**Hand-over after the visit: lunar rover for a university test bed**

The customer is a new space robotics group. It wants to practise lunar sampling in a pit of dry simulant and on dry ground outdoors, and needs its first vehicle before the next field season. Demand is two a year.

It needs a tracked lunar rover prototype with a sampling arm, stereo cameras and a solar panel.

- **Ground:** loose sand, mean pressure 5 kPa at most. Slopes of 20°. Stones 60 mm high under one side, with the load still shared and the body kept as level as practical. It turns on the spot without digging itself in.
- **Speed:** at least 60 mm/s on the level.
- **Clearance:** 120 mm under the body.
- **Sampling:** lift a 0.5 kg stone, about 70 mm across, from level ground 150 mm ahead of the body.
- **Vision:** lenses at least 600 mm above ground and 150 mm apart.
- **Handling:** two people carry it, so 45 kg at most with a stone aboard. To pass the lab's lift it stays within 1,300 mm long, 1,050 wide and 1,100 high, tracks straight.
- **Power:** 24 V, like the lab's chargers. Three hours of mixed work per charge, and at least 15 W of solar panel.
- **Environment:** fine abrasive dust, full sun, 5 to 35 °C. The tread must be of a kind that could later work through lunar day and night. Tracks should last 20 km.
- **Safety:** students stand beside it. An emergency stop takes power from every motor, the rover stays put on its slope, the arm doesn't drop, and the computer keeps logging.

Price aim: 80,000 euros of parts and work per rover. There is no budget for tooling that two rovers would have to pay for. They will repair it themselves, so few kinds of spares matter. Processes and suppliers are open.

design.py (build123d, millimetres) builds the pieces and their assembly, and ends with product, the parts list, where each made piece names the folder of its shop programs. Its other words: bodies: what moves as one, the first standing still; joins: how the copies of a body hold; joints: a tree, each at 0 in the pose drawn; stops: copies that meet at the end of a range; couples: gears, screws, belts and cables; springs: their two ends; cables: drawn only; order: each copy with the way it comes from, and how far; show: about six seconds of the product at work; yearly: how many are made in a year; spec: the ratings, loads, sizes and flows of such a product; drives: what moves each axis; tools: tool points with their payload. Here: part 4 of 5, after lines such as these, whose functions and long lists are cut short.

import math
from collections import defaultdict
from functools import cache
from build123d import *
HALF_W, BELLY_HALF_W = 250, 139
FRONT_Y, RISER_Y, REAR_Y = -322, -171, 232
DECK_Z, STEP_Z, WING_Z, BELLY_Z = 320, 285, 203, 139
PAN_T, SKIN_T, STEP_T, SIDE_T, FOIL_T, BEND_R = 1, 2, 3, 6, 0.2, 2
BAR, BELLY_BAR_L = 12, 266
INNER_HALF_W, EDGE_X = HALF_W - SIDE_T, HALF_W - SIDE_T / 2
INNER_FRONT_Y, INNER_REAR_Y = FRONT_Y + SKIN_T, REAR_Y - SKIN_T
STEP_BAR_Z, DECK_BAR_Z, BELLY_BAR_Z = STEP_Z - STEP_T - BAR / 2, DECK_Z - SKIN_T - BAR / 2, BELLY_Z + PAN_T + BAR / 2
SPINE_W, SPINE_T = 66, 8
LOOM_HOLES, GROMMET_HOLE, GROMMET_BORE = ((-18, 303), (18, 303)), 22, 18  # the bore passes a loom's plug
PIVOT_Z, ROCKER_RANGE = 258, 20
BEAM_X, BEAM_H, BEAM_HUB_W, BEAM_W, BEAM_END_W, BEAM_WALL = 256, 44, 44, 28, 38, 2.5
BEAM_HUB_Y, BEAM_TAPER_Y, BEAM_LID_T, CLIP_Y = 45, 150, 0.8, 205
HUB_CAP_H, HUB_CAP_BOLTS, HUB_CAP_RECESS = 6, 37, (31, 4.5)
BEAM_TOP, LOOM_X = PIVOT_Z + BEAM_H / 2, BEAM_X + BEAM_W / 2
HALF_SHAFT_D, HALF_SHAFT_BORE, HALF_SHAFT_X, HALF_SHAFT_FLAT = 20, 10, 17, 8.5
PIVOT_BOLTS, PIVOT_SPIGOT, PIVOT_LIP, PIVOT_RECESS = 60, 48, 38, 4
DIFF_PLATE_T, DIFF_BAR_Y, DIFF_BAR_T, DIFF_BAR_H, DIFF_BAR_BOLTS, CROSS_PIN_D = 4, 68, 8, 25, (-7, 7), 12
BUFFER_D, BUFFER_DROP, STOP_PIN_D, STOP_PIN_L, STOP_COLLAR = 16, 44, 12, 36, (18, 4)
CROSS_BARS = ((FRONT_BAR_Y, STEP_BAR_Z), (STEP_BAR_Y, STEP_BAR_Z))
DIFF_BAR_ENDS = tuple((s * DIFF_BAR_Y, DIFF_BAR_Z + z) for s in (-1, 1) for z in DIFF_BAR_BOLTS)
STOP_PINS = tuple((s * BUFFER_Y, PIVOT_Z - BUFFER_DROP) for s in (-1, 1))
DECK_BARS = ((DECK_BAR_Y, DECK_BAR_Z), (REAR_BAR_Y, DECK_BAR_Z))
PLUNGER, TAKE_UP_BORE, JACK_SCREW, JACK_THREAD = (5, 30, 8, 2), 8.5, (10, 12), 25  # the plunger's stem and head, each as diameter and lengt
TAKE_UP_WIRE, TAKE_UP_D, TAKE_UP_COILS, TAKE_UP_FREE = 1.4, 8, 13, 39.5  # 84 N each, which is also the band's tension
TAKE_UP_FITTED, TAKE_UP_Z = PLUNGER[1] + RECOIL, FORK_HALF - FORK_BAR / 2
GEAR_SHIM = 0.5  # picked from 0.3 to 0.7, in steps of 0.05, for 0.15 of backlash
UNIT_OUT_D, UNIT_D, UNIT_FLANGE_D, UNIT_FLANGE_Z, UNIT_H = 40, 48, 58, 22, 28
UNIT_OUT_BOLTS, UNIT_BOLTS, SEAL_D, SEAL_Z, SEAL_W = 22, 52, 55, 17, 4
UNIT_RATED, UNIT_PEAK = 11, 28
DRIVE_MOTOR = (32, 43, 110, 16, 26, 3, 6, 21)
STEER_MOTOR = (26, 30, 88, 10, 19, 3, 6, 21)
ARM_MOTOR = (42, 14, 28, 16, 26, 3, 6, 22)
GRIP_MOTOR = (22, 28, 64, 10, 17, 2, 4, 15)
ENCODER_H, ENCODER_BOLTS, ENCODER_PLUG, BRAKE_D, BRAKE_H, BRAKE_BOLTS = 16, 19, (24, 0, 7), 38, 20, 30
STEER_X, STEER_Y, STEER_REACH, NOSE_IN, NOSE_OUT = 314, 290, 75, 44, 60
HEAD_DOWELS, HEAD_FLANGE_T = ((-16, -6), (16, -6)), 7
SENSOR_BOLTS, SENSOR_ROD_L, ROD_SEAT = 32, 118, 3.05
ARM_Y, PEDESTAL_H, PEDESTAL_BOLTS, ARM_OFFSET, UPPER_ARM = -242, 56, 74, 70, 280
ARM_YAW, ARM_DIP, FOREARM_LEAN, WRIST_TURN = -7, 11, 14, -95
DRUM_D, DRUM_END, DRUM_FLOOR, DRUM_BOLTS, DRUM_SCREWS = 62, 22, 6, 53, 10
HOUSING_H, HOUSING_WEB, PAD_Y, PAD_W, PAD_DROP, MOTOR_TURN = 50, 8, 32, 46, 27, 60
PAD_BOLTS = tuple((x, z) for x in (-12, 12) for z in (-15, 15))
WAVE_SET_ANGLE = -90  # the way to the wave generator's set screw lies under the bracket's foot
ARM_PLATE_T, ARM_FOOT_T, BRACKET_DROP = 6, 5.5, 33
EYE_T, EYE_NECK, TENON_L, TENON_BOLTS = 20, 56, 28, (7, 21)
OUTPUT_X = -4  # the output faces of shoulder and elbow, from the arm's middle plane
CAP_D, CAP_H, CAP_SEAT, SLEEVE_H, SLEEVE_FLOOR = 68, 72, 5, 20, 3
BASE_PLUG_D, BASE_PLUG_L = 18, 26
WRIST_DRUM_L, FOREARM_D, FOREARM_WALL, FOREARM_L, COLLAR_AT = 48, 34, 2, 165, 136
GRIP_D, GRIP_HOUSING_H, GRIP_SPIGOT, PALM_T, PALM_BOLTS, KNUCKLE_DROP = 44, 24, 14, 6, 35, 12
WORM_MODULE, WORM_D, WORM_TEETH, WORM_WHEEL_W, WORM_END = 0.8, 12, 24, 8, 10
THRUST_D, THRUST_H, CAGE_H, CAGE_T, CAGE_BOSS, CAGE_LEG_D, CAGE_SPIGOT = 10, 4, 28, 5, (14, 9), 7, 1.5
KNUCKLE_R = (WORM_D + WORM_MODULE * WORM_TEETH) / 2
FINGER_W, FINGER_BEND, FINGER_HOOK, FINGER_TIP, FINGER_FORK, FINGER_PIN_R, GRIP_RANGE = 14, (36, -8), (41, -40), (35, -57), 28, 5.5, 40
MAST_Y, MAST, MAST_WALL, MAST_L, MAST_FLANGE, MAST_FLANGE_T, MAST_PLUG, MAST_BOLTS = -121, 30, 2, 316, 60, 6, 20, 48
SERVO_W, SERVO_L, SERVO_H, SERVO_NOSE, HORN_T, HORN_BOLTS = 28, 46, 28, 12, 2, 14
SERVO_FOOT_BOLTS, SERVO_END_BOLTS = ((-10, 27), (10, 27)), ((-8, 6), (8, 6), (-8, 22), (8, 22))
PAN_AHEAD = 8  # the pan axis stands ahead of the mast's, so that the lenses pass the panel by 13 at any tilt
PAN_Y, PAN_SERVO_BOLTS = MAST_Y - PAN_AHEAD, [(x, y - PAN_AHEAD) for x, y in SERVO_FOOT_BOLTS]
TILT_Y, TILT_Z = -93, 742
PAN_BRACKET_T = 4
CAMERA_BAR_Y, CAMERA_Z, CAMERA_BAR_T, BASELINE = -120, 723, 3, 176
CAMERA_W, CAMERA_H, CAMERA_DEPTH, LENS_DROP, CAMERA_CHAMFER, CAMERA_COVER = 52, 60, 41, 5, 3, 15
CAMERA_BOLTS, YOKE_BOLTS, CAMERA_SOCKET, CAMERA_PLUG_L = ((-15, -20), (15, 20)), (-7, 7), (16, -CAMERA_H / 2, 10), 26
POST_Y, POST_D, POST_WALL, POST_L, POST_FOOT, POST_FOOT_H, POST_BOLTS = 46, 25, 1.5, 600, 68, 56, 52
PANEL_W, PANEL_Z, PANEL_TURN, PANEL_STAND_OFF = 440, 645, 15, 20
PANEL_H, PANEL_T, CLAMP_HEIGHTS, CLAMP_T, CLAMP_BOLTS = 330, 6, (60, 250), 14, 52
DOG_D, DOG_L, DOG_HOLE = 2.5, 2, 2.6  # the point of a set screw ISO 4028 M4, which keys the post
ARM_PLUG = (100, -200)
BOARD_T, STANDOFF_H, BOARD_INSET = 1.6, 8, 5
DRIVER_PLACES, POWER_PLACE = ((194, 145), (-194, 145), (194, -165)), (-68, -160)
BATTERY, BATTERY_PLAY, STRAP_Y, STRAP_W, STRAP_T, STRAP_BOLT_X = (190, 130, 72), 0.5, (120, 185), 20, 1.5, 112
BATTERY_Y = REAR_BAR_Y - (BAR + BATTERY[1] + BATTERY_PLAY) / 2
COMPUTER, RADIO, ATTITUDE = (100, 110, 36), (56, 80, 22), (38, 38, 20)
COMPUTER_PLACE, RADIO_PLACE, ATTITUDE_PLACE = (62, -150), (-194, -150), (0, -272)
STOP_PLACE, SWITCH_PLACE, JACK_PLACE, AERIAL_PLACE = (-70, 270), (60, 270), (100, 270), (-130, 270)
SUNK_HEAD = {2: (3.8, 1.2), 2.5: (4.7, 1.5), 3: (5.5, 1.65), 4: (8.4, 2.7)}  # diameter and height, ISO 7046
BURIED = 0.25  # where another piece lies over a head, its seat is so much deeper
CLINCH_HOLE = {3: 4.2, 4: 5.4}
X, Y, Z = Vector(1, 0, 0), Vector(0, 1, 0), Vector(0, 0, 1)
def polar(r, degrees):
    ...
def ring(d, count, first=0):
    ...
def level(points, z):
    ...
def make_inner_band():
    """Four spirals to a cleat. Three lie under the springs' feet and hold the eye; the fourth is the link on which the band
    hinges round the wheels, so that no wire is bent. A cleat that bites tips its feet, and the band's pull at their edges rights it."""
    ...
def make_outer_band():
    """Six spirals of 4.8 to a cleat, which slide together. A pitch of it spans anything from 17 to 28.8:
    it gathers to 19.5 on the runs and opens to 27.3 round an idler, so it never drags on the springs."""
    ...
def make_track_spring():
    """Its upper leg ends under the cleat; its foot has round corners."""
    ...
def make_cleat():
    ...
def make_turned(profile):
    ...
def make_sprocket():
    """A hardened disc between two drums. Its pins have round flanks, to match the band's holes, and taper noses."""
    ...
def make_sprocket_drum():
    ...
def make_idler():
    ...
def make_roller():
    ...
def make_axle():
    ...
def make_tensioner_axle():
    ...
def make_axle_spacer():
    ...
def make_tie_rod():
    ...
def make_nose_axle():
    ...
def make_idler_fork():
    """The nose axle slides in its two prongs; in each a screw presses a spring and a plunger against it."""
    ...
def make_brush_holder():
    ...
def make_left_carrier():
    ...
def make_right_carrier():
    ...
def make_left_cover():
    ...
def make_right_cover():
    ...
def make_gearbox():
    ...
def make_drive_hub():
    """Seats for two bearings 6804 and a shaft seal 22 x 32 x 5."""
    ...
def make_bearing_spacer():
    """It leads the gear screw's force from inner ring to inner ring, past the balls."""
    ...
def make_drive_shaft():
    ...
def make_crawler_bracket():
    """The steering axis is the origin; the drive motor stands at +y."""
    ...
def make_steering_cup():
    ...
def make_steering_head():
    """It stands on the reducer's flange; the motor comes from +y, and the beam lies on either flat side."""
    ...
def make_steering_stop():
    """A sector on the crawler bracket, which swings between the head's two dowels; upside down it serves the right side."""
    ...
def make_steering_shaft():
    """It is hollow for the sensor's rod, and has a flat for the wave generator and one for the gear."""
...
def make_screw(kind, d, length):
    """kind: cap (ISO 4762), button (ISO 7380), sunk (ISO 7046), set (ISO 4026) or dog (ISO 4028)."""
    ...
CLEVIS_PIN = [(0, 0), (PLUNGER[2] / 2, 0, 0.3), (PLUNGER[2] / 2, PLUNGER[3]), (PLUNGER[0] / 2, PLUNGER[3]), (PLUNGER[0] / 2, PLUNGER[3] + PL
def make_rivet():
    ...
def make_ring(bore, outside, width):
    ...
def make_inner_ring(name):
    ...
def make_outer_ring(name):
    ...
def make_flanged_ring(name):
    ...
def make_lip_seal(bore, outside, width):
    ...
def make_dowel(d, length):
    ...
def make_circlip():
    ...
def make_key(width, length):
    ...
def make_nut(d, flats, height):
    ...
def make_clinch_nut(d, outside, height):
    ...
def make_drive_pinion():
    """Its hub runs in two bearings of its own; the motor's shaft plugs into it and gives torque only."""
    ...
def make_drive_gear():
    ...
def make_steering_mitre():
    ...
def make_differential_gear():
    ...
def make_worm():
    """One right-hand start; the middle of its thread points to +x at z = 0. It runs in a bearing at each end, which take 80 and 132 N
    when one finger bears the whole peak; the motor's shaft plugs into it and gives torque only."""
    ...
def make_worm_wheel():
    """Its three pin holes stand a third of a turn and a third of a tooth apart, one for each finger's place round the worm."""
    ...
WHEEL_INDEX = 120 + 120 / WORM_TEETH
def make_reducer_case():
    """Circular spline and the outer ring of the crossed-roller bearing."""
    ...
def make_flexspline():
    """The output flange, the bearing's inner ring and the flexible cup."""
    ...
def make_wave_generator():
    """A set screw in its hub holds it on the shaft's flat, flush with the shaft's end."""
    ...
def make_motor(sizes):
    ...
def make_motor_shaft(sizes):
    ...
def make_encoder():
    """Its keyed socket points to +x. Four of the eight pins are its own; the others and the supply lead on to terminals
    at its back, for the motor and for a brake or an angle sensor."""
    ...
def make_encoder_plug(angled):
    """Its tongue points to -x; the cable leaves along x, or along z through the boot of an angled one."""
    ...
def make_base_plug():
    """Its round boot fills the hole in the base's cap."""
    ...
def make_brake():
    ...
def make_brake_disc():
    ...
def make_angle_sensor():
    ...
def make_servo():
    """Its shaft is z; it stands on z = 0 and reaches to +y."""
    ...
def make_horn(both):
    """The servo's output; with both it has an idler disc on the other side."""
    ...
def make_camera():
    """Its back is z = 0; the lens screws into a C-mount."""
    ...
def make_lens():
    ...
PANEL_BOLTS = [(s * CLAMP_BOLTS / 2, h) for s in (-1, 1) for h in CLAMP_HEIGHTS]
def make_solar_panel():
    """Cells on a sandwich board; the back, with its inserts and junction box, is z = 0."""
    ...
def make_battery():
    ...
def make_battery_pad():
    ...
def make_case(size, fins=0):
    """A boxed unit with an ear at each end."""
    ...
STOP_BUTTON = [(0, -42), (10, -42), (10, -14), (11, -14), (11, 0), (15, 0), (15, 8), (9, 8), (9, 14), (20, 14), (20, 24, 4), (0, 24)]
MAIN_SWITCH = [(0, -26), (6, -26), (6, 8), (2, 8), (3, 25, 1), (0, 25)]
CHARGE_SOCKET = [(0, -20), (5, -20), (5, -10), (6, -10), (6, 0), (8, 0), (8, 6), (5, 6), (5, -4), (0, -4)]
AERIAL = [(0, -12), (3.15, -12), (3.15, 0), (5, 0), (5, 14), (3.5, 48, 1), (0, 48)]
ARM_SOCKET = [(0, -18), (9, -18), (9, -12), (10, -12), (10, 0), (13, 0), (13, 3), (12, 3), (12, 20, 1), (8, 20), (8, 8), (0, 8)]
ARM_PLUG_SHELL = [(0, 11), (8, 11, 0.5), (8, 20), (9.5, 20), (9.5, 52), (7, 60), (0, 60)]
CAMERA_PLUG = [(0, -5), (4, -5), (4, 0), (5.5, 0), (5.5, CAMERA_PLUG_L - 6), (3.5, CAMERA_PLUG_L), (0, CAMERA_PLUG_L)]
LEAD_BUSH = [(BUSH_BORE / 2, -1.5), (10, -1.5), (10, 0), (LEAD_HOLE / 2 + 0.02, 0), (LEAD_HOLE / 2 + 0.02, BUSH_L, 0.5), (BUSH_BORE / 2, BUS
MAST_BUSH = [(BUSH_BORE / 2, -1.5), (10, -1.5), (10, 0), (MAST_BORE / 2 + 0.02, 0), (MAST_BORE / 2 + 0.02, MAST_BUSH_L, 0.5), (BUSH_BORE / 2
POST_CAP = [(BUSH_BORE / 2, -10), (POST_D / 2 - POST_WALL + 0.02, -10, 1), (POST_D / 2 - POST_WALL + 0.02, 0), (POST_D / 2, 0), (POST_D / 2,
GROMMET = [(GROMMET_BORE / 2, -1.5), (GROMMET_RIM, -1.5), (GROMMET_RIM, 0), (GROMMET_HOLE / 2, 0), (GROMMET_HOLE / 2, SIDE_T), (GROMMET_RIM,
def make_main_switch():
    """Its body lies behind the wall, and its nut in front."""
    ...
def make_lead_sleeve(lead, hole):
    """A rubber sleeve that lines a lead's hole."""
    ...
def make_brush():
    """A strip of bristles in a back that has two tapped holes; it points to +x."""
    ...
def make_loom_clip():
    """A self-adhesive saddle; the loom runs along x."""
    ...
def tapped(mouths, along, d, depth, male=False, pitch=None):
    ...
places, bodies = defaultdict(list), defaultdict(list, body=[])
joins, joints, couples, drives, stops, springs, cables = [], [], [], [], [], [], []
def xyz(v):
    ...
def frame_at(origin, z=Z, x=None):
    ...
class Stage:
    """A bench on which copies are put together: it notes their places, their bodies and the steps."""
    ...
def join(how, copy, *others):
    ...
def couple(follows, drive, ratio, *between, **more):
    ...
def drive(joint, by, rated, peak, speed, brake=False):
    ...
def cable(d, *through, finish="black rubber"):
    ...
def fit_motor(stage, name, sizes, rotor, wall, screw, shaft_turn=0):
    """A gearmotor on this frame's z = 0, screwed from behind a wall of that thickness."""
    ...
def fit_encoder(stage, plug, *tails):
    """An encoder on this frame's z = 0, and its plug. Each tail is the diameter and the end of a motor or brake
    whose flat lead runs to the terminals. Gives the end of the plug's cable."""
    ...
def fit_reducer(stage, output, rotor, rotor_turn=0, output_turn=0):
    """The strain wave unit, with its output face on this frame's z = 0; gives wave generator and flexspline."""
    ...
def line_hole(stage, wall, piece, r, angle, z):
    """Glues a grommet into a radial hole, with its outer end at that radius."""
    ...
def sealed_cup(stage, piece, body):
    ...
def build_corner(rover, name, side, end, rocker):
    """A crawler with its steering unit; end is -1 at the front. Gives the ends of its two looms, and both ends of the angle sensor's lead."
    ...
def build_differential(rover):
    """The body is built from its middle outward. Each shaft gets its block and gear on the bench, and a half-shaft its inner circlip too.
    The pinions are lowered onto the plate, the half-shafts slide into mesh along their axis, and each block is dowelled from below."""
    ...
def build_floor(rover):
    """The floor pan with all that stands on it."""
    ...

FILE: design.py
def build_body(rover):
    sides = (("left", 1), ("right", -1))
    plates, pins = {}, {}
    build_differential(rover)
    for name, side in sides:
        out = X * side
        pivot = rover.aside(f"{name} pivot").at(frame_at((side * INNER_HALF_W, 0, PIVOT_Z), out, Z))
        pivot.bearing("6004", PIVOT_SEAT, Z, pivot.put("Pivot housing"), inner=f"{name} rocker")
        rover.take(pivot, out, 80)  # over the half-shaft's free end, up to the circlip
        plates[side] = rover.put(f"{name.title()} side plate", (side * INNER_HALF_W, 0, 0), X, Y, out, 70)
        if side > 0:
            rover.several("Cross bar", [(0, *p) for p in CROSS_BARS], way=-X)
            rover.step([rover.place("Deck bar", (0, *p), x=x) for p, x in zip(DECK_BARS, (-X, X))], -X)
        rover.several("Sunk screw M4x14", [(side * HALF_W, y, PIVOT_Z + z) for y, z in ring(PIVOT_BOLTS, 4, 45)] + [(side * HALF_W, *p) for p in CROSS_BARS + DECK_BARS + DIFF_BAR_ENDS], out)
        pins[side] = rover.several("Stop pin", [(side * HALF_W, *p) for p in STOP_PINS], out)
        rover.several("Cap screw M6x16", [(side * INNER_HALF_W, *p) for p in STOP_PINS], -out)
        rover.several("Grommet", [(side * INNER_HALF_W, *p) for p in LOOM_HOLES], out)
    spine_z = DECK_Z - SKIN_T - SPINE_T
    join("press", rover.put("Deck spine", (0, 0, spine_z)), *rover.several("Lead bush", [(0, y, spine_z) for y in (MAST_Y, POST_Y)], way=-Z, travel=20))
    for (y, _), end in zip(DECK_BARS, (-1, 1)):
        rover.several("Sunk screw M3x20", [(x, y + end * (BAR / 2 - BURIED), spine_z + SPINE_T / 2) for x in SPINE_BOLT_X], Y * end)
    build_floor(rover)

    step = rover.aside("step")
    plate = step.put("Step plate", (0, 0, STEP_Z - STEP_T))
    join("press", plate, *step.several("Clinch nut M4", level(ARM_FOOT_BOLTS, STEP_Z - STEP_T), -Z))
    step.put("Arm socket", (*ARM_PLUG, STEP_Z))
    step.put("Panel nut M20", (*ARM_PLUG, STEP_Z - STEP_T), -Z)
    rover.take(step, Z)
    rover.several("Sunk screw M3x10", level(STEP_SCREWS, STEP_Z))
    rover.several("Sunk screw M2.5x8", level(STEP_EDGE_SCREWS, STEP_Z))
    deck = rover.put("Deck")
    rover.several("Sunk screw M3x8", level(DECK_SCREWS, DECK_Z))
    rover.several("Sunk screw M2.5x8", level(DECK_EDGE_SCREWS, DECK_Z))
    join("glue", rover.put("Step foil"), plate)
    join("glue", rover.put("Deck foil"), deck)  # all foils go on with double-sided tape

    for name, side in sides:
        out = X * side
        join("glue", plates[side], rover.put("Side foil", (side * (HALF_W + FOIL_T / 2), 0, 0), X, Y, out, 60))
        buffers = rover.several("Rocker buffer", [(side * (HALF_W + STOP_COLLAR[1]), *p) for p in STOP_PINS], out)
        for pin, buffer in zip(pins[side], buffers):
            join("glue", pin, buffer)
        axis = rover.at(frame_at((0, 0, PIVOT_Z), out, Z), f"{name} rocker")
        axis.put("Pivot spacer", (0, 0, BEAM_X - PIVOT_SPACER_L), travel=60)
        axis.put("Key 6x28", (6.5, 0, BEAM_KEY_X), way=X)
        boxed = axis.aside(f"{name} beam")
        beam = boxed.put("Rocker beam", (0, 0, BEAM_X), x=-Y)
        join("glue", beam, boxed.put("Beam lid", (0, 0, BEAM_X - BEAM_LID_T), x=-Y, way=-Z))  # structural epoxy
        join("press", beam, *boxed.several("Dowel 4x16", [(z, s * STEER_Y + y, BEAM_X + BEAM_END_W - 10) for s in (-1, 1) for y, z in HEAD_DOWELS]))
        axis.take(boxed, Z)
        axis.put("Circlip", (0, 0, CIRCLIP_GROOVES[1] + 0.05), travel=15)
        cap = axis.at(frame_at((0, 0, BEAM_X + BEAM_HUB_W), Z, -Y))
        cap.put("Hub cap")
        cap.several("Cap screw M2.5x10", level(ring(HUB_CAP_BOLTS, 6), HUB_CAP_H))
        axis.set_screw("Set screw M5x10", 10, HALF_SHAFT_D / 2, BEAM_KEY_X, 180)  # takes the play out of the hub
        join("glue", beam, *rover.several("Loom clip", [(side * LOOM_X, s * CLIP_Y, BEAM_TOP) for s in (-1, 1)], Z, Y, body=axis.body))
        axis.hinge(axis.body, "body", axis.body, (0, 0, HALF_W), range=[-ROCKER_RANGE, ROCKER_RANGE], holds_by="load")
        stops.extend({"joint": axis.body, "at": s * side * ROCKER_RANGE, "between": [beam, buffer]} for s, buffer in zip((1, -1), buffers))
        for end, word in ((-1, "front"), (1, "rear")):
            wire_corner(rover, axis.body, side, end, *build_corner(rover, f"{word} {name}", side, end, axis.body))


def close_body(rover):
    """The end walls go on last, when every lead is plugged in, and are the service doors:
    the front one for fuses, power board, arm board and computer, the rear one for battery and side boards."""
    front = rover.put("Front wall", (0, INNER_FRONT_Y, 0), -Y, X, -Z, 145)
    rover.several("Sunk screw M3x8", [(x, FRONT_Y, z) for x, z in wall_screws(STEP_BAR_Z)], -Y)
    rover.several("Sunk screw M2.5x8", [(x, FRONT_Y, z) for x, z in WALL_EDGE_SCREWS], -Y)
    join("glue", front, rover.put("Front foil", (0, FRONT_Y, 0), -Y, X, travel=15))  # its tape peels and sticks again
    door = rover.aside("rear door")
    join("glue", door.put("Rear wall", (0, REAR_Y, 0), -Y, X), door.put("Rear foil", (0, REAR_Y + FOIL_T, 0), -Y, X, Y))
    for piece, nut, ((x, z), _) in zip(("Stop button", "Main switch", "Charge socket", "Aerial"), ("M22", "M12", "M12", "SMA"), REAR_HOLES):
        way, nut_y = (-Y, REAR_Y + FOIL_T) if piece == "Main switch" else (Y, INNER_REAR_Y)
        door.put(piece, (x, REAR_Y + FOIL_T, z), Y, way=way, travel=60)
        door.put(f"Panel nut {nut}", (x, nut_y, z), -way, travel=70)
    rover.take(door, Y)
    rover.several("Sunk screw M3x8", [(x, REAR_Y, z) for x, z in wall_screws(DECK_BAR_Z)], Y)
    rover.several("Sunk screw M2.5x8", [(x, REAR_Y, z) for x, z in WALL_EDGE_SCREWS], Y)


def build_arm_joint(stage, joint, cup, output, screw, grip, speed, brake=False, encoder_turn=0, output_turn=0, plug="Straight plug"):
    """Motor, reducer and drum on a web whose reducer side is this frame's z = 0. Gives its cable's end."""
    rotor, shaft_turn = f"{joint} rotor", WAVE_SET_ANGLE - encoder_turn
    seat = stage.at(Pos(0, 0, HOUSING_WEB) * Rot(0, 0, encoder_turn))
    motor = fit_motor(seat, "Arm motor", ARM_MOTOR, rotor, HOUSING_WEB - 2.5, "Sunk screw M3x10", shaft_turn)
    unit = stage.at(Pos(0, 0, -UNIT_H))
    reducer = fit_reducer(unit, output, rotor, WAVE_SET_ANGLE, output_turn)
    unit = unit.at(Rot(0, 0, output_turn))
    stage.several(screw, level(ARM_UNIT_BOLTS, grip))
    drum, _ = sealed_cup(unit.aside(joint), cup, output)
    stage.take(drum, -Z)
    unit.several("Cap screw M4x12", level(ring(UNIT_OUT_BOLTS, 6), -DRUM_FLOOR), -Z, travel=70, body=output)
    back, tails = seat.at(Pos(0, 0, ARM_MOTOR[2])), [(ARM_MOTOR[0] - 2, 0)]
    if brake:
        back.step([back.place("Brake"), back.at(Rot(0, 0, shaft_turn), rotor).place("Brake disc")], Z)
        back.several("Cap screw M3x20", level(ring(BRAKE_BOLTS, 2, 45), BRAKE_H - 4))
        back, tails = back.at(Pos(0, 0, BRAKE_H)), [(BRAKE_D, 0), (ARM_MOTOR[0] - 2, -BRAKE_H)]
    stage.hinge(rotor, stage.body, rotor)
    couple(rotor, joint, 100, *reducer, unit=True)
    drive(joint, motor, UNIT_RATED, UNIT_PEAK, speed, brake)  # the motor would give 45 mN m x 600 x 0.56 = 15
    return fit_encoder(back, plug, *tails)


def build_gripper(hand):
    """Its frame has the palm's upper face at z = 0."""
    palm = hand.put("Palm")
    motor = fit_motor(hand, "Gripper motor", GRIP_MOTOR, "worm", PALM_T, "Sunk screw M2x10")
    hand.bearing("MF106", WORM_BEARING_Z[0], -Z, palm, inner="worm")
    worm = hand.put("Worm", (0, 0, KNUCKLE_Z), way=-Z, body="worm")  # h5, a push fit in its rings
    hand.hinge("worm", hand.body, "worm", (0, 0, KNUCKLE_Z))
    for k, joint in enumerate(("grip", "second finger", "third finger")):
        out = Vector(*polar(1, 120 * k))
        knuckle = hand.at(frame_at(out * KNUCKLE_R + Z * KNUCKLE_Z, out.cross(Z), out))
        finger = knuckle.aside(f"finger {k + 1}", f"finger {k + 1}")
        copy = finger.put("Finger")
        wheel = finger.put("Worm wheel", x=(*polar(1, -k * WHEEL_INDEX), 0), way=-X)
        join("press", finger.put("Dowel 2.5x14", (FINGER_PIN_R, 0, -FINGER_W / 2)), copy, wheel)
        hand.take(finger, out)
        join("press", palm, knuckle.put("Dowel 4x20", (0, 0, -10), travel=22))
        knuckle.hinge(joint, hand.body, finger.body, axis=-Z, range=[0, GRIP_RANGE])
        couple(joint, "worm", -1 / WORM_TEETH, wheel, worm) if k else couple("worm", joint, -WORM_TEETH, worm, wheel)
    drive("grip", motor, 3.5, 5, 10)  # 0.4 N m x 24 x 0.37, shared by three fingers: 20 N at each tip


def build_arm(rover):
    base = rover.aside("arm base", "turret").at(Pos(0, ARM_Y, STEP_Z + PEDESTAL_H + UNIT_H) * Rot(0, 0, ARM_YAW))
    base.put("Joint housing")
    build_arm_joint(base, "arm base", "Pedestal", "body", "Cap screw M3x12", HOUSING_WEB, 15, True, encoder_turn=CAP_LEAD_ANGLE, output_turn=-ARM_YAW, plug=None)
    rover.take(base, Z)
    rover.several("Cap screw M4x12", level(ARM_FOOT_BOLTS, STEP_Z + 5))
    turret = Stage("", "turret", base.frame, rover.steps)
    cap = turret.at(Pos(0, 0, HOUSING_WEB - CAP_SEAT))
    cap.put("Base cap", travel=90)
    lead = Vector(*polar(1, CAP_LEAD_ANGLE))
    socket = lead * ENCODER_PLUG[0] + Z * CAP_LEAD_Z
    join("press", f"Encoder-{len(places['Encoder'])}", cap.put("Base plug", socket, lead, Z))
    plugs = [cap.via(socket + lead * BASE_PLUG_L, -lead)]
    for angle in CAP_SET_ANGLES:
        cap.set_screw("Set screw M3x4", 4, 30, CAP_SET_Z, angle)
    turret.hinge("arm base", "body", "turret", range=[-90 - ARM_YAW, 90 - ARM_YAW])

    def fit_bracket(stage):
        """Screws a bracket to a housing's pad, and gives the frame of the drum's axis."""
        axis = stage.at(Pos(0, -ARM_OFFSET, HOUSING_WEB - PAD_DROP + BRACKET_DROP))
        axis.put("Arm bracket", (OUTPUT_X + DRUM_END, 0, 0), X, Y, -Y)
        stage.several("Sunk screw M4x10", [(x, -PAD_Y - ARM_FOOT_T, HOUSING_WEB - PAD_DROP + z) for x, z in PAD_BOLTS], -Y)
        return axis

    def screw_drum(axis):
        axis.several("Button screw M3x12", [(OUTPUT_X + DRUM_END + ARM_PLATE_T, *p) for p in ring(DRUM_BOLTS, DRUM_SCREWS)], X)

    shoulder = fit_bracket(turret)
    link = shoulder.aside("upper arm", "upper arm").at(Rot(ARM_DIP, 0, 0))
    eye_x = OUTPUT_X - UNIT_H
    join("glue", link.put("Link tube", (eye_x - EYE_T / 2, -UPPER_ARM / 2, 0), X, Y), link.put("Loom clip", (eye_x - EYE_T, -UPPER_ARM / 2, 0), -X, Y))
    for joint, y, way, output, turn, speed in (("shoulder", 0, -Y, "turret", ARM_DIP, 15), ("elbow", -UPPER_ARM, Y, "forearm", ARM_DIP + FOREARM_LEAN, 20)):
        eye = link.at(frame_at((eye_x, y, 0), -X, way))
        eye.put("Link eye", way=-X)
        for z, face in ((0, -Z), (EYE_T, Z)):
            eye.several("Sunk screw M3x8", [(EYE_NECK + x, 0, z) for x in TENON_BOLTS], face)
        plugs.append(build_arm_joint(eye, joint, "Joint drum", output, "Cap screw M3x25", EYE_T, speed, True, MOTOR_TURN * way.Y, turn))
    shoulder.take(link, -X)
    screw_drum(shoulder)
    link.hinge("shoulder", "turret", "upper arm", axis=-X, range=[ARM_DIP - 30, ARM_DIP + 100])
    bend = 90 - FOREARM_LEAN - ARM_DIP
    link.hinge("elbow", "upper arm", "forearm", (0, -UPPER_ARM, 0), X, range=[-bend, 140 - bend])

    elbow = link.frame * Pos(0, -UPPER_ARM, 0) * Rot(-ARM_DIP - FOREARM_LEAN, 0, 0)
    forearm = Stage("forearm", "forearm", elbow * Pos(0, ARM_OFFSET, PAD_DROP - HOUSING_WEB - BRACKET_DROP))
    forearm.put("Joint housing")
    forearm.put("Wrist sleeve", (0, 0, HOUSING_WEB))
    plugs.append(build_arm_joint(forearm, "wrist", "Wrist drum", "hand", "Cap screw M3x16", HOUSING_WEB + SLEEVE_FLOOR, 30, encoder_turn=MOTOR_TURN, output_turn=WRIST_TURN))
    forearm.hinge("wrist", "forearm", "hand", axis=-Z, range=[-150, 150])
    fit_bracket(forearm)
    drum = forearm.at(Pos(0, 0, -UNIT_H) * Rot(0, 0, WRIST_TURN), "hand")
    tube = drum.at(Pos(0, 0, -DRUM_FLOOR))
    copy = tube.put("Forearm tube", way=-Z, travel=70)
    line_hole(tube, copy, "Forearm grommet", FOREARM_D / 2 + 2, *FOREARM_LEAD)
    for angle in WRIST_SET_ANGLES:
        drum.set_screw("Set screw M4x8", 8, FOREARM_D / 2, WRIST_SET_Z, angle)
    collar = tube.at(Pos(0, 0, -COLLAR_AT) * Rot(0, 0, -WRIST_TURN))
    join("clamp", copy, collar.put("Collar", way=-Z, travel=60))
    collar.put("Cap screw M3x16", (-26, 6, 0), Y)
    collar.put("Nut M3", (-26, -6, 0), -Y)
    housing = tube.at(Pos(0, 0, -FOREARM_L))
    housing.put("Gripper housing", way=-Z)
    for angle in GRIP_SCREW_ANGLES:
        housing.put("Button screw M3x6", (*polar(FOREARM_D / 2, angle), GRIP_SPIGOT / 2), Vector(*polar(1, angle)))
    build_gripper(hand := housing.aside("gripper").at(Pos(0, 0, -GRIP_HOUSING_H)))
    housing.take(hand, -Z, 80)
    cage = hand.aside("cage")
    seat = cage.put("Worm cage", (0, 0, -PALM_T - CAGE_H))
    cage.step([cage.place("Thrust bearing", (0, 0, THRUST_Z)), cage.place("Thrust washer", (0, 0, THRUST_Z + THRUST_H), -Z, body="worm")], Z)
    cage.at(frame_at((0, 0, WORM_BEARING_Z[1]), -Z)).bearing("MF106", 0, -Z, seat, inner="worm")
    housing.take(cage, -Z)
    housing.several("Cap screw M3x40", level(ring(PALM_BOLTS, 3, 60), -GRIP_HOUSING_H - PALM_T - CAGE_H), -Z, travel=50)
    shoulder.take(forearm, X, 100)
    screw_drum(Stage("", "forearm", elbow, rover.steps))
    wire_arm(rover, turret, link, forearm, tube, hand, plugs)
    rover.put("Arm plug", (*ARM_PLUG, STEP_Z))


def build_mast(rover):
    mast = rover.aside("mast").at(Pos(0, MAST_Y, DECK_Z))
    top = MAST_L + 2 * MAST_FLANGE_T
    mast.put("Mast flange", (0, 0, top), -Z, -X)
    pan = mast.step([mast.place("Pan servo", (0, -PAN_AHEAD, top)), mast.place("Pan horn", (0, -PAN_AHEAD, top), body="neck")], Z)
    mast.several("Button screw M3x10", level(PAN_SERVO_BOLTS, top - MAST_FLANGE_T), -Z)
    tube = mast.put("Mast", (0, 0, MAST_FLANGE_T), way=-Z)
    for angle in (0, 90, 180):
        line_hole(mast, tube, "Mast grommet", MAST / 2 + 3, angle, MAST_FLANGE_T + MAST_LEAD_Z)
    foot = mast.aside("foot")
    join("press", foot.put("Mast flange"), foot.put("Mast bush", (0, 0, MAST_FLANGE_T + MAST_PLUG), -Z, way=Z))
    mast.take(foot, -Z)
    for s in (-1, 1):
        mast.several("Sunk screw M3x6", [(s * MAST / 2, 0, MAST_FLANGE_T + z) for z in (MAST_SCREW_Z, MAST_L - MAST_SCREW_Z)], X * s)
    rover.take(mast, Z)
    rover.several("Cap screw M4x16", level(MAST_FOOT_BOLTS, DECK_Z + MAST_FLANGE_T))
    neck = rover.at(Pos(0, PAN_Y, PAN_Z), "neck")
    neck.put("Pan bracket")
    neck.several("Cap screw M2.5x8", level(ring(HORN_BOLTS, 4, 45), PAN_BRACKET_T))
    servo = rover.at(frame_at((-SERVO_H / 2, TILT_Y, TILT_Z), X, -Z), "neck")
    tilt = servo.step([servo.place("Tilt servo"), servo.place("Tilt horn", body="head")], -Y)
    servo.several("Cap screw M2.5x8", [(x, SERVO_L - SERVO_NOSE + PAN_BRACKET_T, z) for x, z in SERVO_END_BOLTS], Y)
    head = rover.aside("head", "head")
    bar = head.at(frame_at((0, CAMERA_BAR_Y + CAMERA_BAR_T, CAMERA_Z), -Y, X))
    join("glue", bar.put("Camera bar"), bar.put("Bar foil", (0, 0, CAMERA_BAR_T)))
    for s in (-1, 1):
        eye = bar.at(Pos(s * BASELINE / 2, 0, CAMERA_BAR_T))
        join("glue", eye.put("Camera"), eye.put("Camera foil", (0, CAMERA_H / 2, CAMERA_DEPTH / 2), Y, X))
        eye.put("Camera plug", CAMERA_SOCKET, -Y)
    bar.several("Cap screw M3x8", level(CAMERA_SCREWS, 0), -Z)
    bar.several("Lens", [(s * BASELINE / 2, -LENS_DROP, CAMERA_BAR_T + CAMERA_DEPTH) for s in (-1, 1)])
    head.put("Tilt yoke", (0, TILT_Y, TILT_Z), way=Y)
    bar.several("Button screw M3x5", [(x, TILT_Z - CAMERA_Z, -SKIN_T) for x in YOKE_BOLTS], -Z)
    rover.take(head, -Y)
    for s in (-1, 1):
        rover.several("Cap screw M2.5x6", [(s * (YOKE_HALF + SKIN_T / 2), TILT_Y + y, TILT_Z + z) for y, z in ring(HORN_BOLTS, 4, 45)], X * s, body="head")
    neck.hinge("pan", "body", "neck", range=[-170, 170])
    rover.hinge("tilt", "neck", "head", (0, TILT_Y, TILT_Z), -X, range=[-60, 30])
    drive("pan", pan, 1, 3, 20)
    drive("tilt", tilt, 1, 3, 20)

    post = rover.at(Pos(0, POST_Y, DECK_Z))
    post.put("Post foot")
    rover.several("Cap screw M4x16", level(POST_FOOT_BOLTS, DECK_Z + MAST_FLANGE_T), travel=60)
    join("press", post.put("Post", (0, 0, MAST_FLANGE_T), travel=60), post.put("Post cap", (0, 0, MAST_FLANGE_T + POST_L)))
    post.set_screw("Dog screw M4x8", 8, POST_D / 2 - DOG_L, POST_SET_Z[0], POST_SET_ANGLE)
    post.set_screw("Set screw M4x8", 8, POST_D / 2, POST_SET_Z[1], POST_SET_ANGLE)
    turned = rover.at(Pos(0, POST_Y, PANEL_Z) * Rot(0, 0, PANEL_TURN))
    panel = turned.aside("panel")
    panel.put("Solar panel", (0, -PANEL_STAND_OFF, 0), -Y, X)
    panel.several("Panel clamp", [(0, 0, h) for h in CLAMP_HEIGHTS], way=Y)
    panel.several("Cap screw M4x10", [(x, 6 - PANEL_STAND_OFF, h) for x, h in PANEL_BOLTS], Y)
    rover.take(panel, Z, 300)
    turned.set_screw("Dog screw M4x8", 8, POST_D / 2 - DOG_L, CLAMP_HEIGHTS[0], 90)
    turned.set_screw("Set screw M4x8", 8, POST_D / 2, CLAMP_HEIGHTS[1], 90)
    wire_mast(rover, turned)


AXIS_SOCKETS, FEED_SOCKET = [(29, 44 - 22 * k) for k in range(5)], (-14, -52)  # on a driver board
POWER_SOCKETS = {"battery": (-30, 58), "switch": (0, 58), "charge": (-45, 50), "stop": (34, 58), "solar": (-45, 36), "radio": (-45, -44),
                 "left": (44, 34), "right": (44, 14), "arm": (44, -6), "computer": (38, -30), "head": (44, -46)}
SOCKET_H, LOOM_RING = STANDOFF_H + BOARD_T + 9, 6


def turned_round(point):
    return [point[0], point[1], [-c for c in point[2]]]


def driver_socket(rover, board, socket):
    return rover.via((DRIVER_PLACES[board][0] + socket[0], DRIVER_PLACES[board][1] + socket[1], WING_Z + SOCKET_H), Z)


def power_socket(rover, name):
    return rover.via((POWER_PLACE[0] + POWER_SOCKETS[name][0], POWER_PLACE[1] + POWER_SOCKETS[name][1], BELLY_Z + SOCKET_H), Z)


def computer_socket(rover, x):
    return rover.via((COMPUTER_PLACE[0] + x, COMPUTER_PLACE[1] - COMPUTER[1] / 2, BELLY_Z + 20), -Y)


def arch(rover, start, end, z):
    """A cable's way between two upright sockets, over its highest point."""
    a, b = Vector(*start[1][:2], z), Vector(*end[1][:2], z)
    return start, rover.via(a + (b - a) * 0.3, b - a), rover.via(a + (b - a) * 0.75, b - a), turned_round(end)


def wire_corner(rover, rocker, side, end, steering_plug, drive_plug, sensor_plug, terminal):
    def via(body, p, d):
        return rover.at(body=body).via((side * p[0], end * p[1], p[2]), (side * d[0], end * d[1], d[2]))

    board, (hole_y, hole_z) = int(side < 0), LOOM_HOLES[1]
    cable(7, driver_socket(rover, board, AXIS_SOCKETS[2 + (end < 0)]), rover.via((side * 190, 55 + end * 10, 285), (0, -1, 0.5)),
          via("body", (INNER_HALF_W - 12, hole_y - 2.2, hole_z), (1, 0, 0)), via("body", (HALF_W + 8, hole_y - 2.2, hole_z), (1, 0, 0)),
          via(rocker, (BEAM_X + BEAM_HUB_W + 8, 62, BEAM_TOP + 12), (0, 1, -0.1)), via(rocker, (LOOM_X - 3, CLIP_Y - 30, BEAM_TOP + 8), (0, 1, 0)),
          via(rocker, (LOOM_X - 3, CLIP_Y + 12, BEAM_TOP + 8), (0, 1, 0)), via(rocker, (LOOM_X + 6, STEER_Y - 28, BEAM_TOP + 42), (0.4, 1, 1)),
          via(rocker, (STEER_X - 12, STEER_Y + 16, BEAM_TOP + 68), (0.5, 1, 0)), drive_plug)
    cable(4, driver_socket(rover, board, AXIS_SOCKETS[end < 0]), rover.via((side * 204, 75 + end * 10, 290), (0, -1, 0.3)),
          via("body", (INNER_HALF_W - 12, hole_y + 3.7, hole_z), (1, 0, 0)), via("body", (HALF_W + 6, hole_y + 3.7, hole_z), (1, 0, 0)),
          via(rocker, (BEAM_X + BEAM_HUB_W - 8, 56, BEAM_TOP + 24), (-0.1, 1, -0.3)), via(rocker, (LOOM_X + 22, 100, BEAM_TOP + 21), (0.3, 1, 0.1)), steering_plug)
    cable(3, turned_round(sensor_plug), via(rocker, (STEER_X - 8, STEER_Y - 56, BEAM_TOP + 22), (-0.4, -1, -0.4)), via(rocker, (STEER_X - 19, STEER_Y - 84, BEAM_TOP - 4), (0, -1, -1.2)),
          via(rocker, (STEER_X - 12, STEER_Y - 114, BEAM_TOP - 32), (0.8, -1, 0)), terminal)


def laced(way, count):
    """The ways of leads that are laced into one loom round a middle line."""
    across, lanes = X, [[] for _ in range(count)]
    for body, p, d in way:
        across = (across - Vector(*d) * across.dot(Vector(*d))).normalized()
        for lane, (a, b) in zip(lanes, ring(LOOM_RING, count, 45)):
            lane.append([body, xyz(Vector(*p) + across * a + Vector(*d).cross(across) * b), d])
    return lanes


def wire_arm(rover, turret, link, forearm, tube, hand, plugs):
    """Each of the five axes has a lead of its own from the arm plug; the four that go up the arm are laced together."""
    base, shoulder, elbow, wrist = plugs
    for socket, (x, y) in zip(AXIS_SOCKETS, reversed(ring(10, 5, -144))):
        start = driver_socket(rover, 2, socket)
        cable(4, start, rover.via((195, start[1][1], 250), -X), rover.via((130, (start[1][1] + ARM_PLUG[1]) / 2, 236), -X), rover.via((ARM_PLUG[0] + x, ARM_PLUG[1] + y, STEP_Z - 18), Z))
    plug = rover.at(Pos(*ARM_PLUG, STEP_Z + 60))
    cable(4, plug.via((0, 4.2, 0), Z), plug.via((12, 44, 24), Y), plug.via((-26, 58, 64), (-1, -0.5, 0.5)), base)
    # The loom's bow over the plug and its loop beside the shoulder pay out when the raised arm swings away from the plug.
    lanes = laced([plug.via((0, -1.6, 0), Z), plug.via((-30, -8, 60), (-1, -0.6, 0)), turret.via((42, -16, -18), (-0.3, -1, -1.4)), turret.via((10, -60, -52), (-1, -0.6, -0.1)),
                   turret.via((-52, -94, -52), (-1, -0.4, 0.1)), link.via((-106, -74, -36), (0, -1, 0.7)), link.via((-60, -126, 0), -Y), link.via((-60, 126 - UPPER_ARM, 0), -Y),
                   link.via((-72, 78 - UPPER_ARM, -30), (-0.3, -1, -0.8))], 4)
    cable(4, *lanes[0][:5], turret.via((-84, -104, -54), (-1, 0.2, 0.3)), shoulder)
    cable(4, *lanes[1], link.via((-90, 40 - UPPER_ARM, -48), (-0.3, -1, 0)), elbow)
    cable(4, *lanes[2], link.via((-62, 56 - UPPER_ARM, -54), (1, 0, -0.3)), forearm.via((-38, 20, -2), (0.3, 1, 0.4)), forearm.via((-12, 58, 26), (1, 0.6, 0.6)),
          forearm.via((18, 58, 41), (1, -0.8, 0.2)), wrist)
    # The gripper's lead hangs in a loop in front of the forearm; it is long enough for either end of the wrist's range, with the elbow straight.
    angle, z = FOREARM_LEAD
    cable(4, *lanes[3], link.via((-66, 16 - UPPER_ARM, -58), (1, -1, -0.3)), forearm.via((-4, -62, -56), (1, 0.2, -0.8)), forearm.via((32, -40, -108), (0.1, 0.1, -1)),
          forearm.via((15, -40, -128), -X), forearm.via((-3, -40, -107), Z), tube.via((*polar(FOREARM_D / 2, angle), z), (*polar(-1, angle), 0)),
          tube.via((0, 0, z - 18), -Z), hand.via((0, 0, GRIP_MOTOR[2]), -Z))


def wire_mast(rover, panel):
    lead_z = DECK_Z + MAST_FLANGE_T + MAST_LEAD_Z
    head, neck = rover.at(body="head"), rover.at(body="neck")
    for s in (-1, 1):
        x = s * BASELINE / 2 + CAMERA_SOCKET[0]
        cable(3, computer_socket(rover, s * 8), rover.via((COMPUTER_PLACE[0] - 20 + s * 8, -232, 205), (-0.3, 0.3, 1)), rover.via((s * 3, MAST_Y - 2, 295), Z),
              rover.via((s * 3, MAST_Y - 2, lead_z - 14), Z), rover.via((s * (MAST / 2 + 2), MAST_Y, lead_z), X * s),
              rover.via((s * 52, MAST_Y + 52, lead_z - 32), (s, 0.5, -0.2)), rover.via((x + s * 16, MAST_Y + 28, lead_z - 2), (0, -1, 1)),
              head.via((x, CAMERA_BAR_Y - CAMERA_SOCKET[2], CAMERA_Z - CAMERA_H / 2 - CAMERA_PLUG_L), Z), finish="white plastic")
    servo_back = PAN_Y + SERVO_L - SERVO_NOSE
    cable(3, power_socket(rover, "head"), rover.via((0, MAST_Y + 3, 295), Z), rover.via((0, MAST_Y + 3, lead_z - 14), Z), rover.via((0, MAST_Y + MAST / 2 + 2, lead_z), Y),
          rover.via((0, servo_back + 16, PAN_Z - 36), Z), rover.via((0, servo_back, PAN_Z - 20), -Y))
    cable(3, rover.via((0, servo_back, PAN_Z - 12), Y), rover.via((6, MAST_Y + 84, PAN_Z - 22), (0.4, 1, 0.3)), neck.via((28, MAST_Y + 74, PAN_Z + 14), (0, -1, 0.4)), neck.via((0, TILT_Y + 26, TILT_Z - SERVO_W / 2), Z))
    top = DECK_Z + MAST_FLANGE_T + POST_L
    cable(4, panel.via((0, 0, PANEL_H - 25), -Z), rover.via((0, POST_Y, top - 10), -Z), rover.via((0, POST_Y, 312), -Z), rover.via((-30, POST_Y, 290), -X), rover.via((-100, 0, 280), (-0.3, -1, -0.1)), rover.via((-112, -76, 260), (0, -1, -0.6)),
          turned_round(power_socket(rover, "solar")))

def wire_body(rover):
    cable(6, rover.via((-40, BATTERY_Y - BATTERY[1] / 2 - 6, BELLY_Z + 36), -Y), rover.via((-92, -68, 198), (-0.2, -1, 0)), turned_round(power_socket(rover, "battery")), finish="red plastic")
    for name, (x, z), profile, d in (("switch", SWITCH_PLACE, MAIN_SWITCH, 6), ("charge", JACK_PLACE, CHARGE_SOCKET, 4), ("stop", STOP_PLACE, STOP_BUTTON, 4)):
        cable(d, power_socket(rover, name), rover.via((x * 0.3 - 30, -100, 252), (x, 40, 60)), rover.via((x * 1.2, -30, z + 6), Y), rover.via((x, REAR_Y + FOIL_T + profile[0][1], z), Y))
    for board, name, x in ((0, "left", 95), (1, "right", -95)):
        cable(6, power_socket(rover, name), rover.via((x, -76, 214), (x, 140, 0)), rover.via((x * 1.3, 0, 222), (x, 200, 60)), rover.via((x * 1.8, 62, 262), (x, 200, 0)), turned_round(driver_socket(rover, board, FEED_SOCKET)))
    cable(6, *arch(rover, power_socket(rover, "arm"), driver_socket(rover, 2, FEED_SOCKET), 254))
    cable(5, power_socket(rover, "computer"), rover.via((-16, -214, 186), (0.3, -1, 0)), rover.via((6, -236, 168), (1, 0, -0.5)), turned_round(computer_socket(rover, -32)))
    cable(3, computer_socket(rover, -20), rover.via((ATTITUDE_PLACE[0] + ATTITUDE[0] / 2, ATTITUDE_PLACE[1], BELLY_Z + 12), -X))
    radio_z = WING_Z + 14
    cable(4, power_socket(rover, "radio"), rover.via((RADIO_PLACE[0] + RADIO[0] / 2 + 28, RADIO_PLACE[1] - 28, radio_z), -X), rover.via((RADIO_PLACE[0] + RADIO[0] / 2, RADIO_PLACE[1] - 28, radio_z), -X))
    cable(3, rover.via((RADIO_PLACE[0] + 15, RADIO_PLACE[1] + RADIO[1] / 2, radio_z), Y), rover.via((-168, -68, 216), (0.2, 1, 0)), rover.via((-142, 72, 218), (0.1, 1, 0.05)),
          rover.via((AERIAL_PLACE[0], REAR_Y + FOIL_T + AERIAL[0][1], AERIAL_PLACE[1]), Y))


def build_rover():
    rover = Stage("", "body")
    build_body(rover)
    build_arm(rover)
    build_mast(rover)
    wire_body(rover)
    close_body(rover)
    return rover.steps


order = build_rover()


def copies(name, piece):
    return [Part(piece.wrapped.Moved(place.wrapped)) for place in places[name]]


def made(folder, material, finish, **more):
    return {"folder": folder, "material": material, "finish": finish, **more}


def unit(name, finish, grams, **more):
    return {"bought": name, "finish": finish, "grams": grams, **more}


def sunk_screw(d, length):
    neck = SUNK_HEAD[d][1]
    return unit(f"countersunk screw ISO 7046 M{d}x{length}", "steel", round(0.007 * d * d * length, 1), material="stainless steel 304", threads=tapped([(0, 0, -neck)], -Z, d, length - neck, True))


ALUMINIUM, SHEET, PROFILE, STAINLESS, HARD_STAINLESS = "aluminium 6061-T6", "aluminium 5052-H32", "aluminium 6063-T6", "stainless steel 303", "stainless steel 420"
STRIP, STRONG = "stainless spring steel 301", "aluminium 7075-T6"
SILVER, BLACK, GOLD, ORANGE = "aluminium", "#141416 anodised aluminium", "gold", "#d98a1c anodised aluminium"
REDUCER = "strain wave reducer unit, size 14, 100:1, with crossed-roller output bearing"
DRIVE_UNIT = "DC gear motor 32 mm, 24 V 30 W, 150:1, 5.3 N m, with spring-applied brake"
STEER_UNIT = "DC gear motor 26 mm, 24 V 20 W, 6:1, 0.23 N m"
ARM_UNIT = "flat DC gear motor 42 mm, 24 V 20 W, 6:1, 0.23 N m"
GRIP_UNIT = "DC gear motor 22 mm with encoder, 24 V 6 W, 84:1, 0.4 N m"
BRAKE = "spring-applied holding brake 24 V 4 W, 0.1 N m"
SERVO = "RS-485 bus servo 24 V 0.7 A, 3 N m"
WORM_BEARING = "flanged ball bearing MF106-2Z, 6 x 10 x 3"
THRUST_BEARING = "thrust ball bearing F4-10M, 4 x 10 x 4"
SERVO_THREADS = tapped(level(SERVO_FOOT_BOLTS, 0), Z, 3, 5) + tapped([(x, SERVO_L - SERVO_NOSE, z) for x, z in SERVO_END_BOLTS], -Y, 2.5, 5)
HORN_THREADS = tapped(level(ring(HORN_BOLTS, 4, 45), SERVO_H + HORN_T), -Z, 2.5, 5)

if __name__ == "__main__":
    assembly = Compound(children=[
        *copies("Left side plate", make_left_side_plate()),  # Left side plate
        *copies("Cross bar", make_cross_bar()),  # Cross bar
        *copies("Differential bar", make_differential_bar()),  # Differential bar
        *copies("Deck bar", make_deck_bar()),  # Deck bar
        *copies("Pivot housing", make_pivot_housing()),  # Pivot housing
        *copies("Stop pin", make_stop_pin()),  # Stop pin
        *copies("Right side plate", make_right_side_plate()),  # Right side plate
        *copies("Differential plate", make_differential_plate()),  # Differential plate
        *copies("Bearing block", make_bearing_block()),  # Bearing block
        *copies("Pinion stub", make_pinion_stub()),  # Pinion stub
        *copies("Half shaft", make_half_shaft()),  # Half shaft
        *copies("Deck spine", make_deck_spine()),  # Deck spine
        *copies("Floor pan", make_floor_pan()),  # Floor pan
        *copies("Belly bar", make_belly_bar()),  # Belly bar
        *copies("Battery strap", make_battery_strap()),  # Battery strap
        *copies("Power board", make_power_board()),  # Power board
        *copies("Driver board", make_driver_board()),  # Driver board
        *copies("Front wall", make_front_wall()),  # Front wall
        *copies("Rear wall", make_rear_wall()),  # Rear wall
        *copies("Rear foil", make_rear_foil()),  # Rear foil
        *copies("Step plate", make_step_plate()),  # Step plate
        *copies("Deck", make_deck()),  # Deck
        *copies("Step foil", make_step_foil()),  # Step foil
        *copies("Deck foil", make_deck_foil()),  # Deck foil
        *copies("Side foil", make_side_foil()),  # Side foil
        *copies("Pivot spacer", make_pivot_spacer()),  # Pivot spacer
        *copies("Rocker beam", make_rocker_beam()),  # Rocker beam
        *copies("Beam lid", make_beam_lid()),  # Beam lid
        *copies("Hub cap", make_hub_cap()),  # Hub cap
        *copies("Gearbox", make_gearbox()),  # Gearbox
        *copies("Left carrier", make_left_carrier()),  # Left carrier
        *copies("Right carrier", make_right_carrier()),  # Right carrier
        *copies("Drive hub", make_drive_hub()),  # Drive hub
        *copies("Bearing spacer", make_bearing_spacer()),  # Bearing spacer
        *copies("Drive shaft", make_drive_shaft()),  # Drive shaft
        *copies("Axle", make_axle()),  # Axle
        *copies("Tensioner axle", make_tensioner_axle()),  # Tensioner axle
        *copies("Tie rod", make_tie_rod()),  # Tie rod
        *copies("Brush holder", make_brush_holder()),  # Brush holder
        *copies("Roller", make_roller()),  # Roller
        *copies("Inner band", make_inner_band()),  # Inner band
        *copies("Track spring", make_track_spring()),  # Track spring
        *copies("Outer band", make_outer_band()),  # Outer band
        *copies("Cleat", make_cleat()),  # Cleat
        *copies("Sprocket", make_sprocket()),  # Sprocket
        *copies("Sprocket drum", make_sprocket_drum()),  # Sprocket drum
        *copies("Idler", make_idler()),  # Idler
        *copies("Axle spacer", make_axle_spacer()),  # Axle spacer
        *copies("Left cover", make_left_cover()),  # Left cover
        *copies("Steering head", make_steering_head()),  # Steering head
        *copies("Steering shaft", make_steering_shaft()),  # Steering shaft
        *copies("Motor plate", make_motor_plate()),  # Motor plate
        *copies("Steering cup", make_steering_cup()),  # Steering cup
        *copies("Crawler bracket", make_crawler_bracket()),  # Crawler bracket
        *copies("Right cover", make_right_cover()),  # Right cover
        *copies("Joint housing", make_joint_housing()),  # Joint housing
        *copies("Pedestal", make_pedestal()),  # Pedestal
        *copies("Base cap", make_base_cap()),  # Base cap
        *copies("Arm bracket", make_arm_bracket()),  # Arm bracket
        *copies("Link tube", make_link_tube()),  # Link tube
        *copies("Link eye", make_link_eye()),  # Link eye
        *copies("Joint drum", make_joint_drum()),  # Joint drum
        *copies("Wrist sleeve", make_wrist_sleeve()),  # Wrist sleeve
        *copies("Wrist drum", make_wrist_drum()),  # Wrist drum
        *copies("Forearm tube", make_forearm_tube()),  # Forearm tube
        *copies("Collar", make_collar()),  # Collar
        *copies("Gripper housing", make_gripper_housing()),  # Gripper housing
        *copies("Palm", make_palm()),  # Palm
        *copies("Finger", make_finger()),  # Finger
        *copies("Worm cage", make_worm_cage()),  # Worm cage
        *copies("Mast flange", make_mast_flange()),  # Mast flange
        *copies("Mast", make_mast()),  # Mast
        *copies("Pan bracket", make_pan_bracket()),  # Pan bracket
        *copies("Camera bar", make_camera_bar()),  # Camera bar
        *copies("Bar foil", make_bar_foil()),  # Bar foil
        *copies("Camera foil", make_camera_foil()),  # Camera foil
        *copies("Tilt yoke", make_tilt_yoke()),  # Tilt yoke
        *copies("Post foot", make_post_foot()),  # Post foot
        *copies("Post", make_post()),  # Post
        *copies("Panel clamp", make_panel_clamp()),  # Panel clamp
        *copies("Idler fork", make_idler_fork()),  # Idler fork
        *copies("Nose axle", make_nose_axle()),  # Nose axle
        *copies("Take-up spring", make_ring(TAKE_UP_D - 2 * TAKE_UP_WIRE, TAKE_UP_D, TAKE_UP_FITTED)),  # Take-up spring
        *copies("Steering stop", make_steering_stop()),  # Steering stop
        *copies("Front foil", make_front_foil()),  # Front foil
        *copies("Plunger", make_turned(CLEVIS_PIN)),  # Plunger
        *copies("Pinion shim", make_ring(22, 27.8, 1)),  # Pinion shim
        *copies("Gear shim", make_ring(12.1, 23, GEAR_SHIM)),  # Gear shim
        *copies("Circlip", make_circlip()),  # Circlip
        *copies("Battery pad", make_battery_pad()),  # Battery pad
        *copies("Dowel 4x16", make_dowel(4, 16)),  # Dowel 4x16
        *copies("Grommet", make_turned(GROMMET)),  # Grommet
        *copies("Differential gear", make_differential_gear()),  # Differential gear
        *copies("Cross pin", make_dowel(CROSS_PIN_D, 2 * STUB_END)),  # Cross pin
        *copies("Lead bush", make_turned(LEAD_BUSH)),  # Lead bush
        *copies("Clinch nut M3", make_clinch_nut(3, 6.3, 1.5)),  # Clinch nut M3
        *copies("Standoff", make_ring(3, CLINCH_HOLE[3], STANDOFF_H)),  # Standoff
        *copies("Battery", make_battery()),  # Battery
        *copies("Computer", make_case(COMPUTER, 11)),  # Computer
        *copies("Attitude sensor", make_case(ATTITUDE)),  # Attitude sensor
        *copies("Radio", make_case(RADIO)),  # Radio
        *copies("Stop button", make_turned(STOP_BUTTON)),  # Stop button
        *copies("Panel nut M22", make_nut(22, 27, 4)),  # Panel nut M22
        *copies("Main switch", make_main_switch()),  # Main switch
        *copies("Panel nut M12", make_nut(12, 15, 3)),  # Panel nut M12
        *copies("Charge socket", make_turned(CHARGE_SOCKET)),  # Charge socket
        *copies("Aerial", make_turned(AERIAL)),  # Aerial
        *copies("Panel nut SMA", make_nut(6.3, 8, 2)),  # Panel nut SMA
        *copies("Clinch nut M4", make_clinch_nut(4, 7.9, 2)),  # Clinch nut M4
        *copies("Arm socket", make_turned(ARM_SOCKET)),  # Arm socket
        *copies("Panel nut M20", make_nut(20, 24, 3)),  # Panel nut M20
        *copies("Rocker buffer", make_ring(STOP_PIN_D + 0.04, BUFFER_D, STOP_PIN_L - STOP_COLLAR[1])),  # Rocker buffer
        *copies("Key 6x28", make_key(6, 28)),  # Key 6x28
        *copies("Loom clip", make_loom_clip()),  # Loom clip
        *copies("Dowel 3x10", make_dowel(3, 10)),  # Dowel 3x10
        *copies("Shaft seal", make_lip_seal(22, 32, 5)),  # Shaft seal
        *copies("Key 4x12", make_key(4, 12)),  # Key 4x12
        *copies("Key 4x20", make_key(4, 20)),  # Key 4x20
        *copies("Drive gear", make_drive_gear()),  # Drive gear
        *copies("Wide washer M5", make_ring(5.3, 15, 1.2)),  # Wide washer M5
        *copies("Wide washer M4", make_ring(4.3, 12, 1)),  # Wide washer M4
        *copies("Brush", make_brush()),  # Brush
        *copies("Rivet", make_rivet()),  # Rivet
        *copies("Nut M3", make_nut(3, 5.5, 2.4)),  # Nut M3
        *copies("Steering mitre gear", make_steering_mitre()),  # Steering mitre gear
        *copies("Wave generator", make_wave_generator()),  # Wave generator
        *copies("Flexspline", make_flexspline()),  # Flexspline
        *copies("Reducer case", make_reducer_case()),  # Reducer case
        *copies("Steering motor", make_motor(STEER_MOTOR)),  # Steering motor
        *copies("Steering motor shaft", make_motor_shaft(STEER_MOTOR)),  # Steering motor shaft
        *copies("Encoder", make_encoder()),  # Encoder
        *copies("Joint seal", make_lip_seal(UNIT_D, SEAL_D, SEAL_W)),  # Joint seal
        *copies("Sensor rod", make_dowel(3, SENSOR_ROD_L)),  # Sensor rod
        *copies("Sensor magnet", make_ring(0, 6, 3)),  # Sensor magnet
        *copies("Angle sensor", make_angle_sensor()),  # Angle sensor
        *copies("Drive motor", make_motor(DRIVE_MOTOR)),  # Drive motor
        *copies("Drive motor shaft", make_motor_shaft(DRIVE_MOTOR)),  # Drive motor shaft
        *copies("Drive pinion", make_drive_pinion()),  # Drive pinion
        *copies("Arm motor", make_motor(ARM_MOTOR)),  # Arm motor
        *copies("Arm motor shaft", make_motor_shaft(ARM_MOTOR)),  # Arm motor shaft
        *copies("Base plug", make_base_plug()),  # Base plug
        *copies("Straight plug", make_encoder_plug(False)),  # Straight plug
        *copies("Angled plug", make_encoder_plug(True)),  # Angled plug
        *copies("Brake", make_brake()),  # Brake
        *copies("Brake disc", make_brake_disc()),  # Brake disc
        *copies("Forearm grommet", make_lead_sleeve(4, 10)),  # Forearm grommet
        *copies("Gripper motor", make_motor(GRIP_MOTOR)),  # Gripper motor
        *copies("Gripper motor shaft", make_motor_shaft(GRIP_MOTOR)),  # Gripper motor shaft
        *copies("Worm", make_worm()),  # Worm
        *copies("Worm wheel", make_worm_wheel()),  # Worm wheel
        *copies("Dowel 2.5x14", make_dowel(2.5, 14)),  # Dowel 2.5x14
        *copies("Dowel 4x20", make_dowel(4, 20)),  # Dowel 4x20
        *copies("Thrust bearing", make_ring(4.2, THRUST_D, THRUST_H - 1.15)),  # Thrust bearing
        *copies("Thrust washer", make_ring(4, THRUST_D - 0.2, 1.15)),  # Thrust washer
        *copies("Arm plug", make_turned(ARM_PLUG_SHELL)),  # Arm plug
        *copies("Pan servo", make_servo()),  # Pan servo
        *copies("Pan horn", make_horn(False)),  # Pan horn
        *copies("Mast grommet", make_lead_sleeve(6, BUSH_BORE)),  # Mast grommet
        *copies("Mast bush", make_turned(MAST_BUSH)),  # Mast bush
        *copies("Tilt servo", make_servo()),  # Tilt servo
        *copies("Tilt horn", make_horn(True)),  # Tilt horn
        *copies("Camera", make_camera()),  # Camera
        *copies("Camera plug", make_turned(CAMERA_PLUG)),  # Camera plug
        *copies("Lens", make_lens()),  # Lens
        *copies("Post cap", make_turned(POST_CAP)),  # Post cap
        *copies("Solar panel", make_solar_panel()),  # Solar panel
        *copies("Bearing 6000 inner ring", make_inner_ring("6000")),  # Bearing 6000 inner ring
        *copies("Bearing 6000 outer ring", make_outer_ring("6000")),  # Bearing 6000 outer ring
        *copies("Bearing 6004 inner ring", make_inner_ring("6004")),  # Bearing 6004 inner ring
        *copies("Bearing 6004 outer ring", make_outer_ring("6004")),  # Bearing 6004 outer ring
        *copies("Bearing 6800 inner ring", make_inner_ring("6800")),  # Bearing 6800 inner ring
        *copies("Bearing 6800 outer ring", make_outer_ring("6800")),  # Bearing 6800 outer ring
        *copies("Bearing 6804 inner ring", make_inner_ring("6804")),  # Bearing 6804 inner ring
        *copies("Bearing 6804 outer ring", make_outer_ring("6804")),  # Bearing 6804 outer ring
        *copies("Bearing 686 inner ring", make_inner_ring("686")),  # Bearing 686 inner ring
        *copies("Bearing 686 outer ring", make_outer_ring("686")),  # Bearing 686 outer ring
        *copies("Bearing 6902 inner ring", make_inner_ring("6902")),  # Bearing 6902 inner ring
        *copies("Bearing 6902 outer ring", make_outer_ring("6902")),  # Bearing 6902 outer ring
        *copies("Bearing MF106 inner ring", make_inner_ring("MF106")),  # Bearing MF106 inner ring
        *copies("Bearing MF106 outer ring", make_flanged_ring("MF106")),  # Bearing MF106 outer ring
        *copies("Button screw M3x10", make_screw("button", 3, 10)),  # Button screw M3x10
        *copies("Button screw M3x12", make_screw("button", 3, 12)),  # Button screw M3x12
        *copies("Button screw M3x5", make_screw("button", 3, 5)),  # Button screw M3x5
        *copies("Button screw M3x6", make_screw("button", 3, 6)),  # Button screw M3x6
        *copies("Button screw M3x8", make_screw("button", 3, 8)),  # Button screw M3x8
        *copies("Button screw M5x12", make_screw("button", 5, 12)),  # Button screw M5x12
        *copies("Cap screw M2.5x16", make_screw("cap", 2.5, 16)),  # Cap screw M2.5x16
        *copies("Cap screw M2.5x10", make_screw("cap", 2.5, 10)),  # Cap screw M2.5x10
        *copies("Cap screw M2.5x6", make_screw("cap", 2.5, 6)),  # Cap screw M2.5x6
        *copies("Cap screw M2.5x8", make_screw("cap", 2.5, 8)),  # Cap screw M2.5x8
        *copies("Cap screw M3x12", make_screw("cap", 3, 12)),  # Cap screw M3x12
        *copies("Cap screw M3x16", make_screw("cap", 3, 16)),  # Cap screw M3x16
        *copies("Cap screw M3x20", make_screw("cap", 3, 20)),  # Cap screw M3x20
        *copies("Cap screw M3x25", make_screw("cap", 3, 25)),  # Cap screw M3x25
        *copies("Cap screw M3x40", make_screw("cap", 3, 40)),  # Cap screw M3x40
        *copies("Cap screw M3x8", make_screw("cap", 3, 8)),  # Cap screw M3x8
        *copies("Cap screw M4x10", make_screw("cap", 4, 10)),  # Cap screw M4x10
        *copies("Cap screw M4x12", make_screw("cap", 4, 12)),  # Cap screw M4x12
        *copies("Cap screw M4x16", make_screw("cap", 4, 16)),  # Cap screw M4x16
        *copies("Cap screw M4x20", make_screw("cap", 4, 20)),  # Cap screw M4x20
        *copies("Cap screw M4x50", make_screw("cap", 4, 50)),  # Cap screw M4x50
        *copies("Cap screw M6x16", make_screw("cap", 6, 16)),  # Cap screw M6x16
        *copies("Set screw M10x12", make_screw("set", *JACK_SCREW)),  # Set screw M10x12
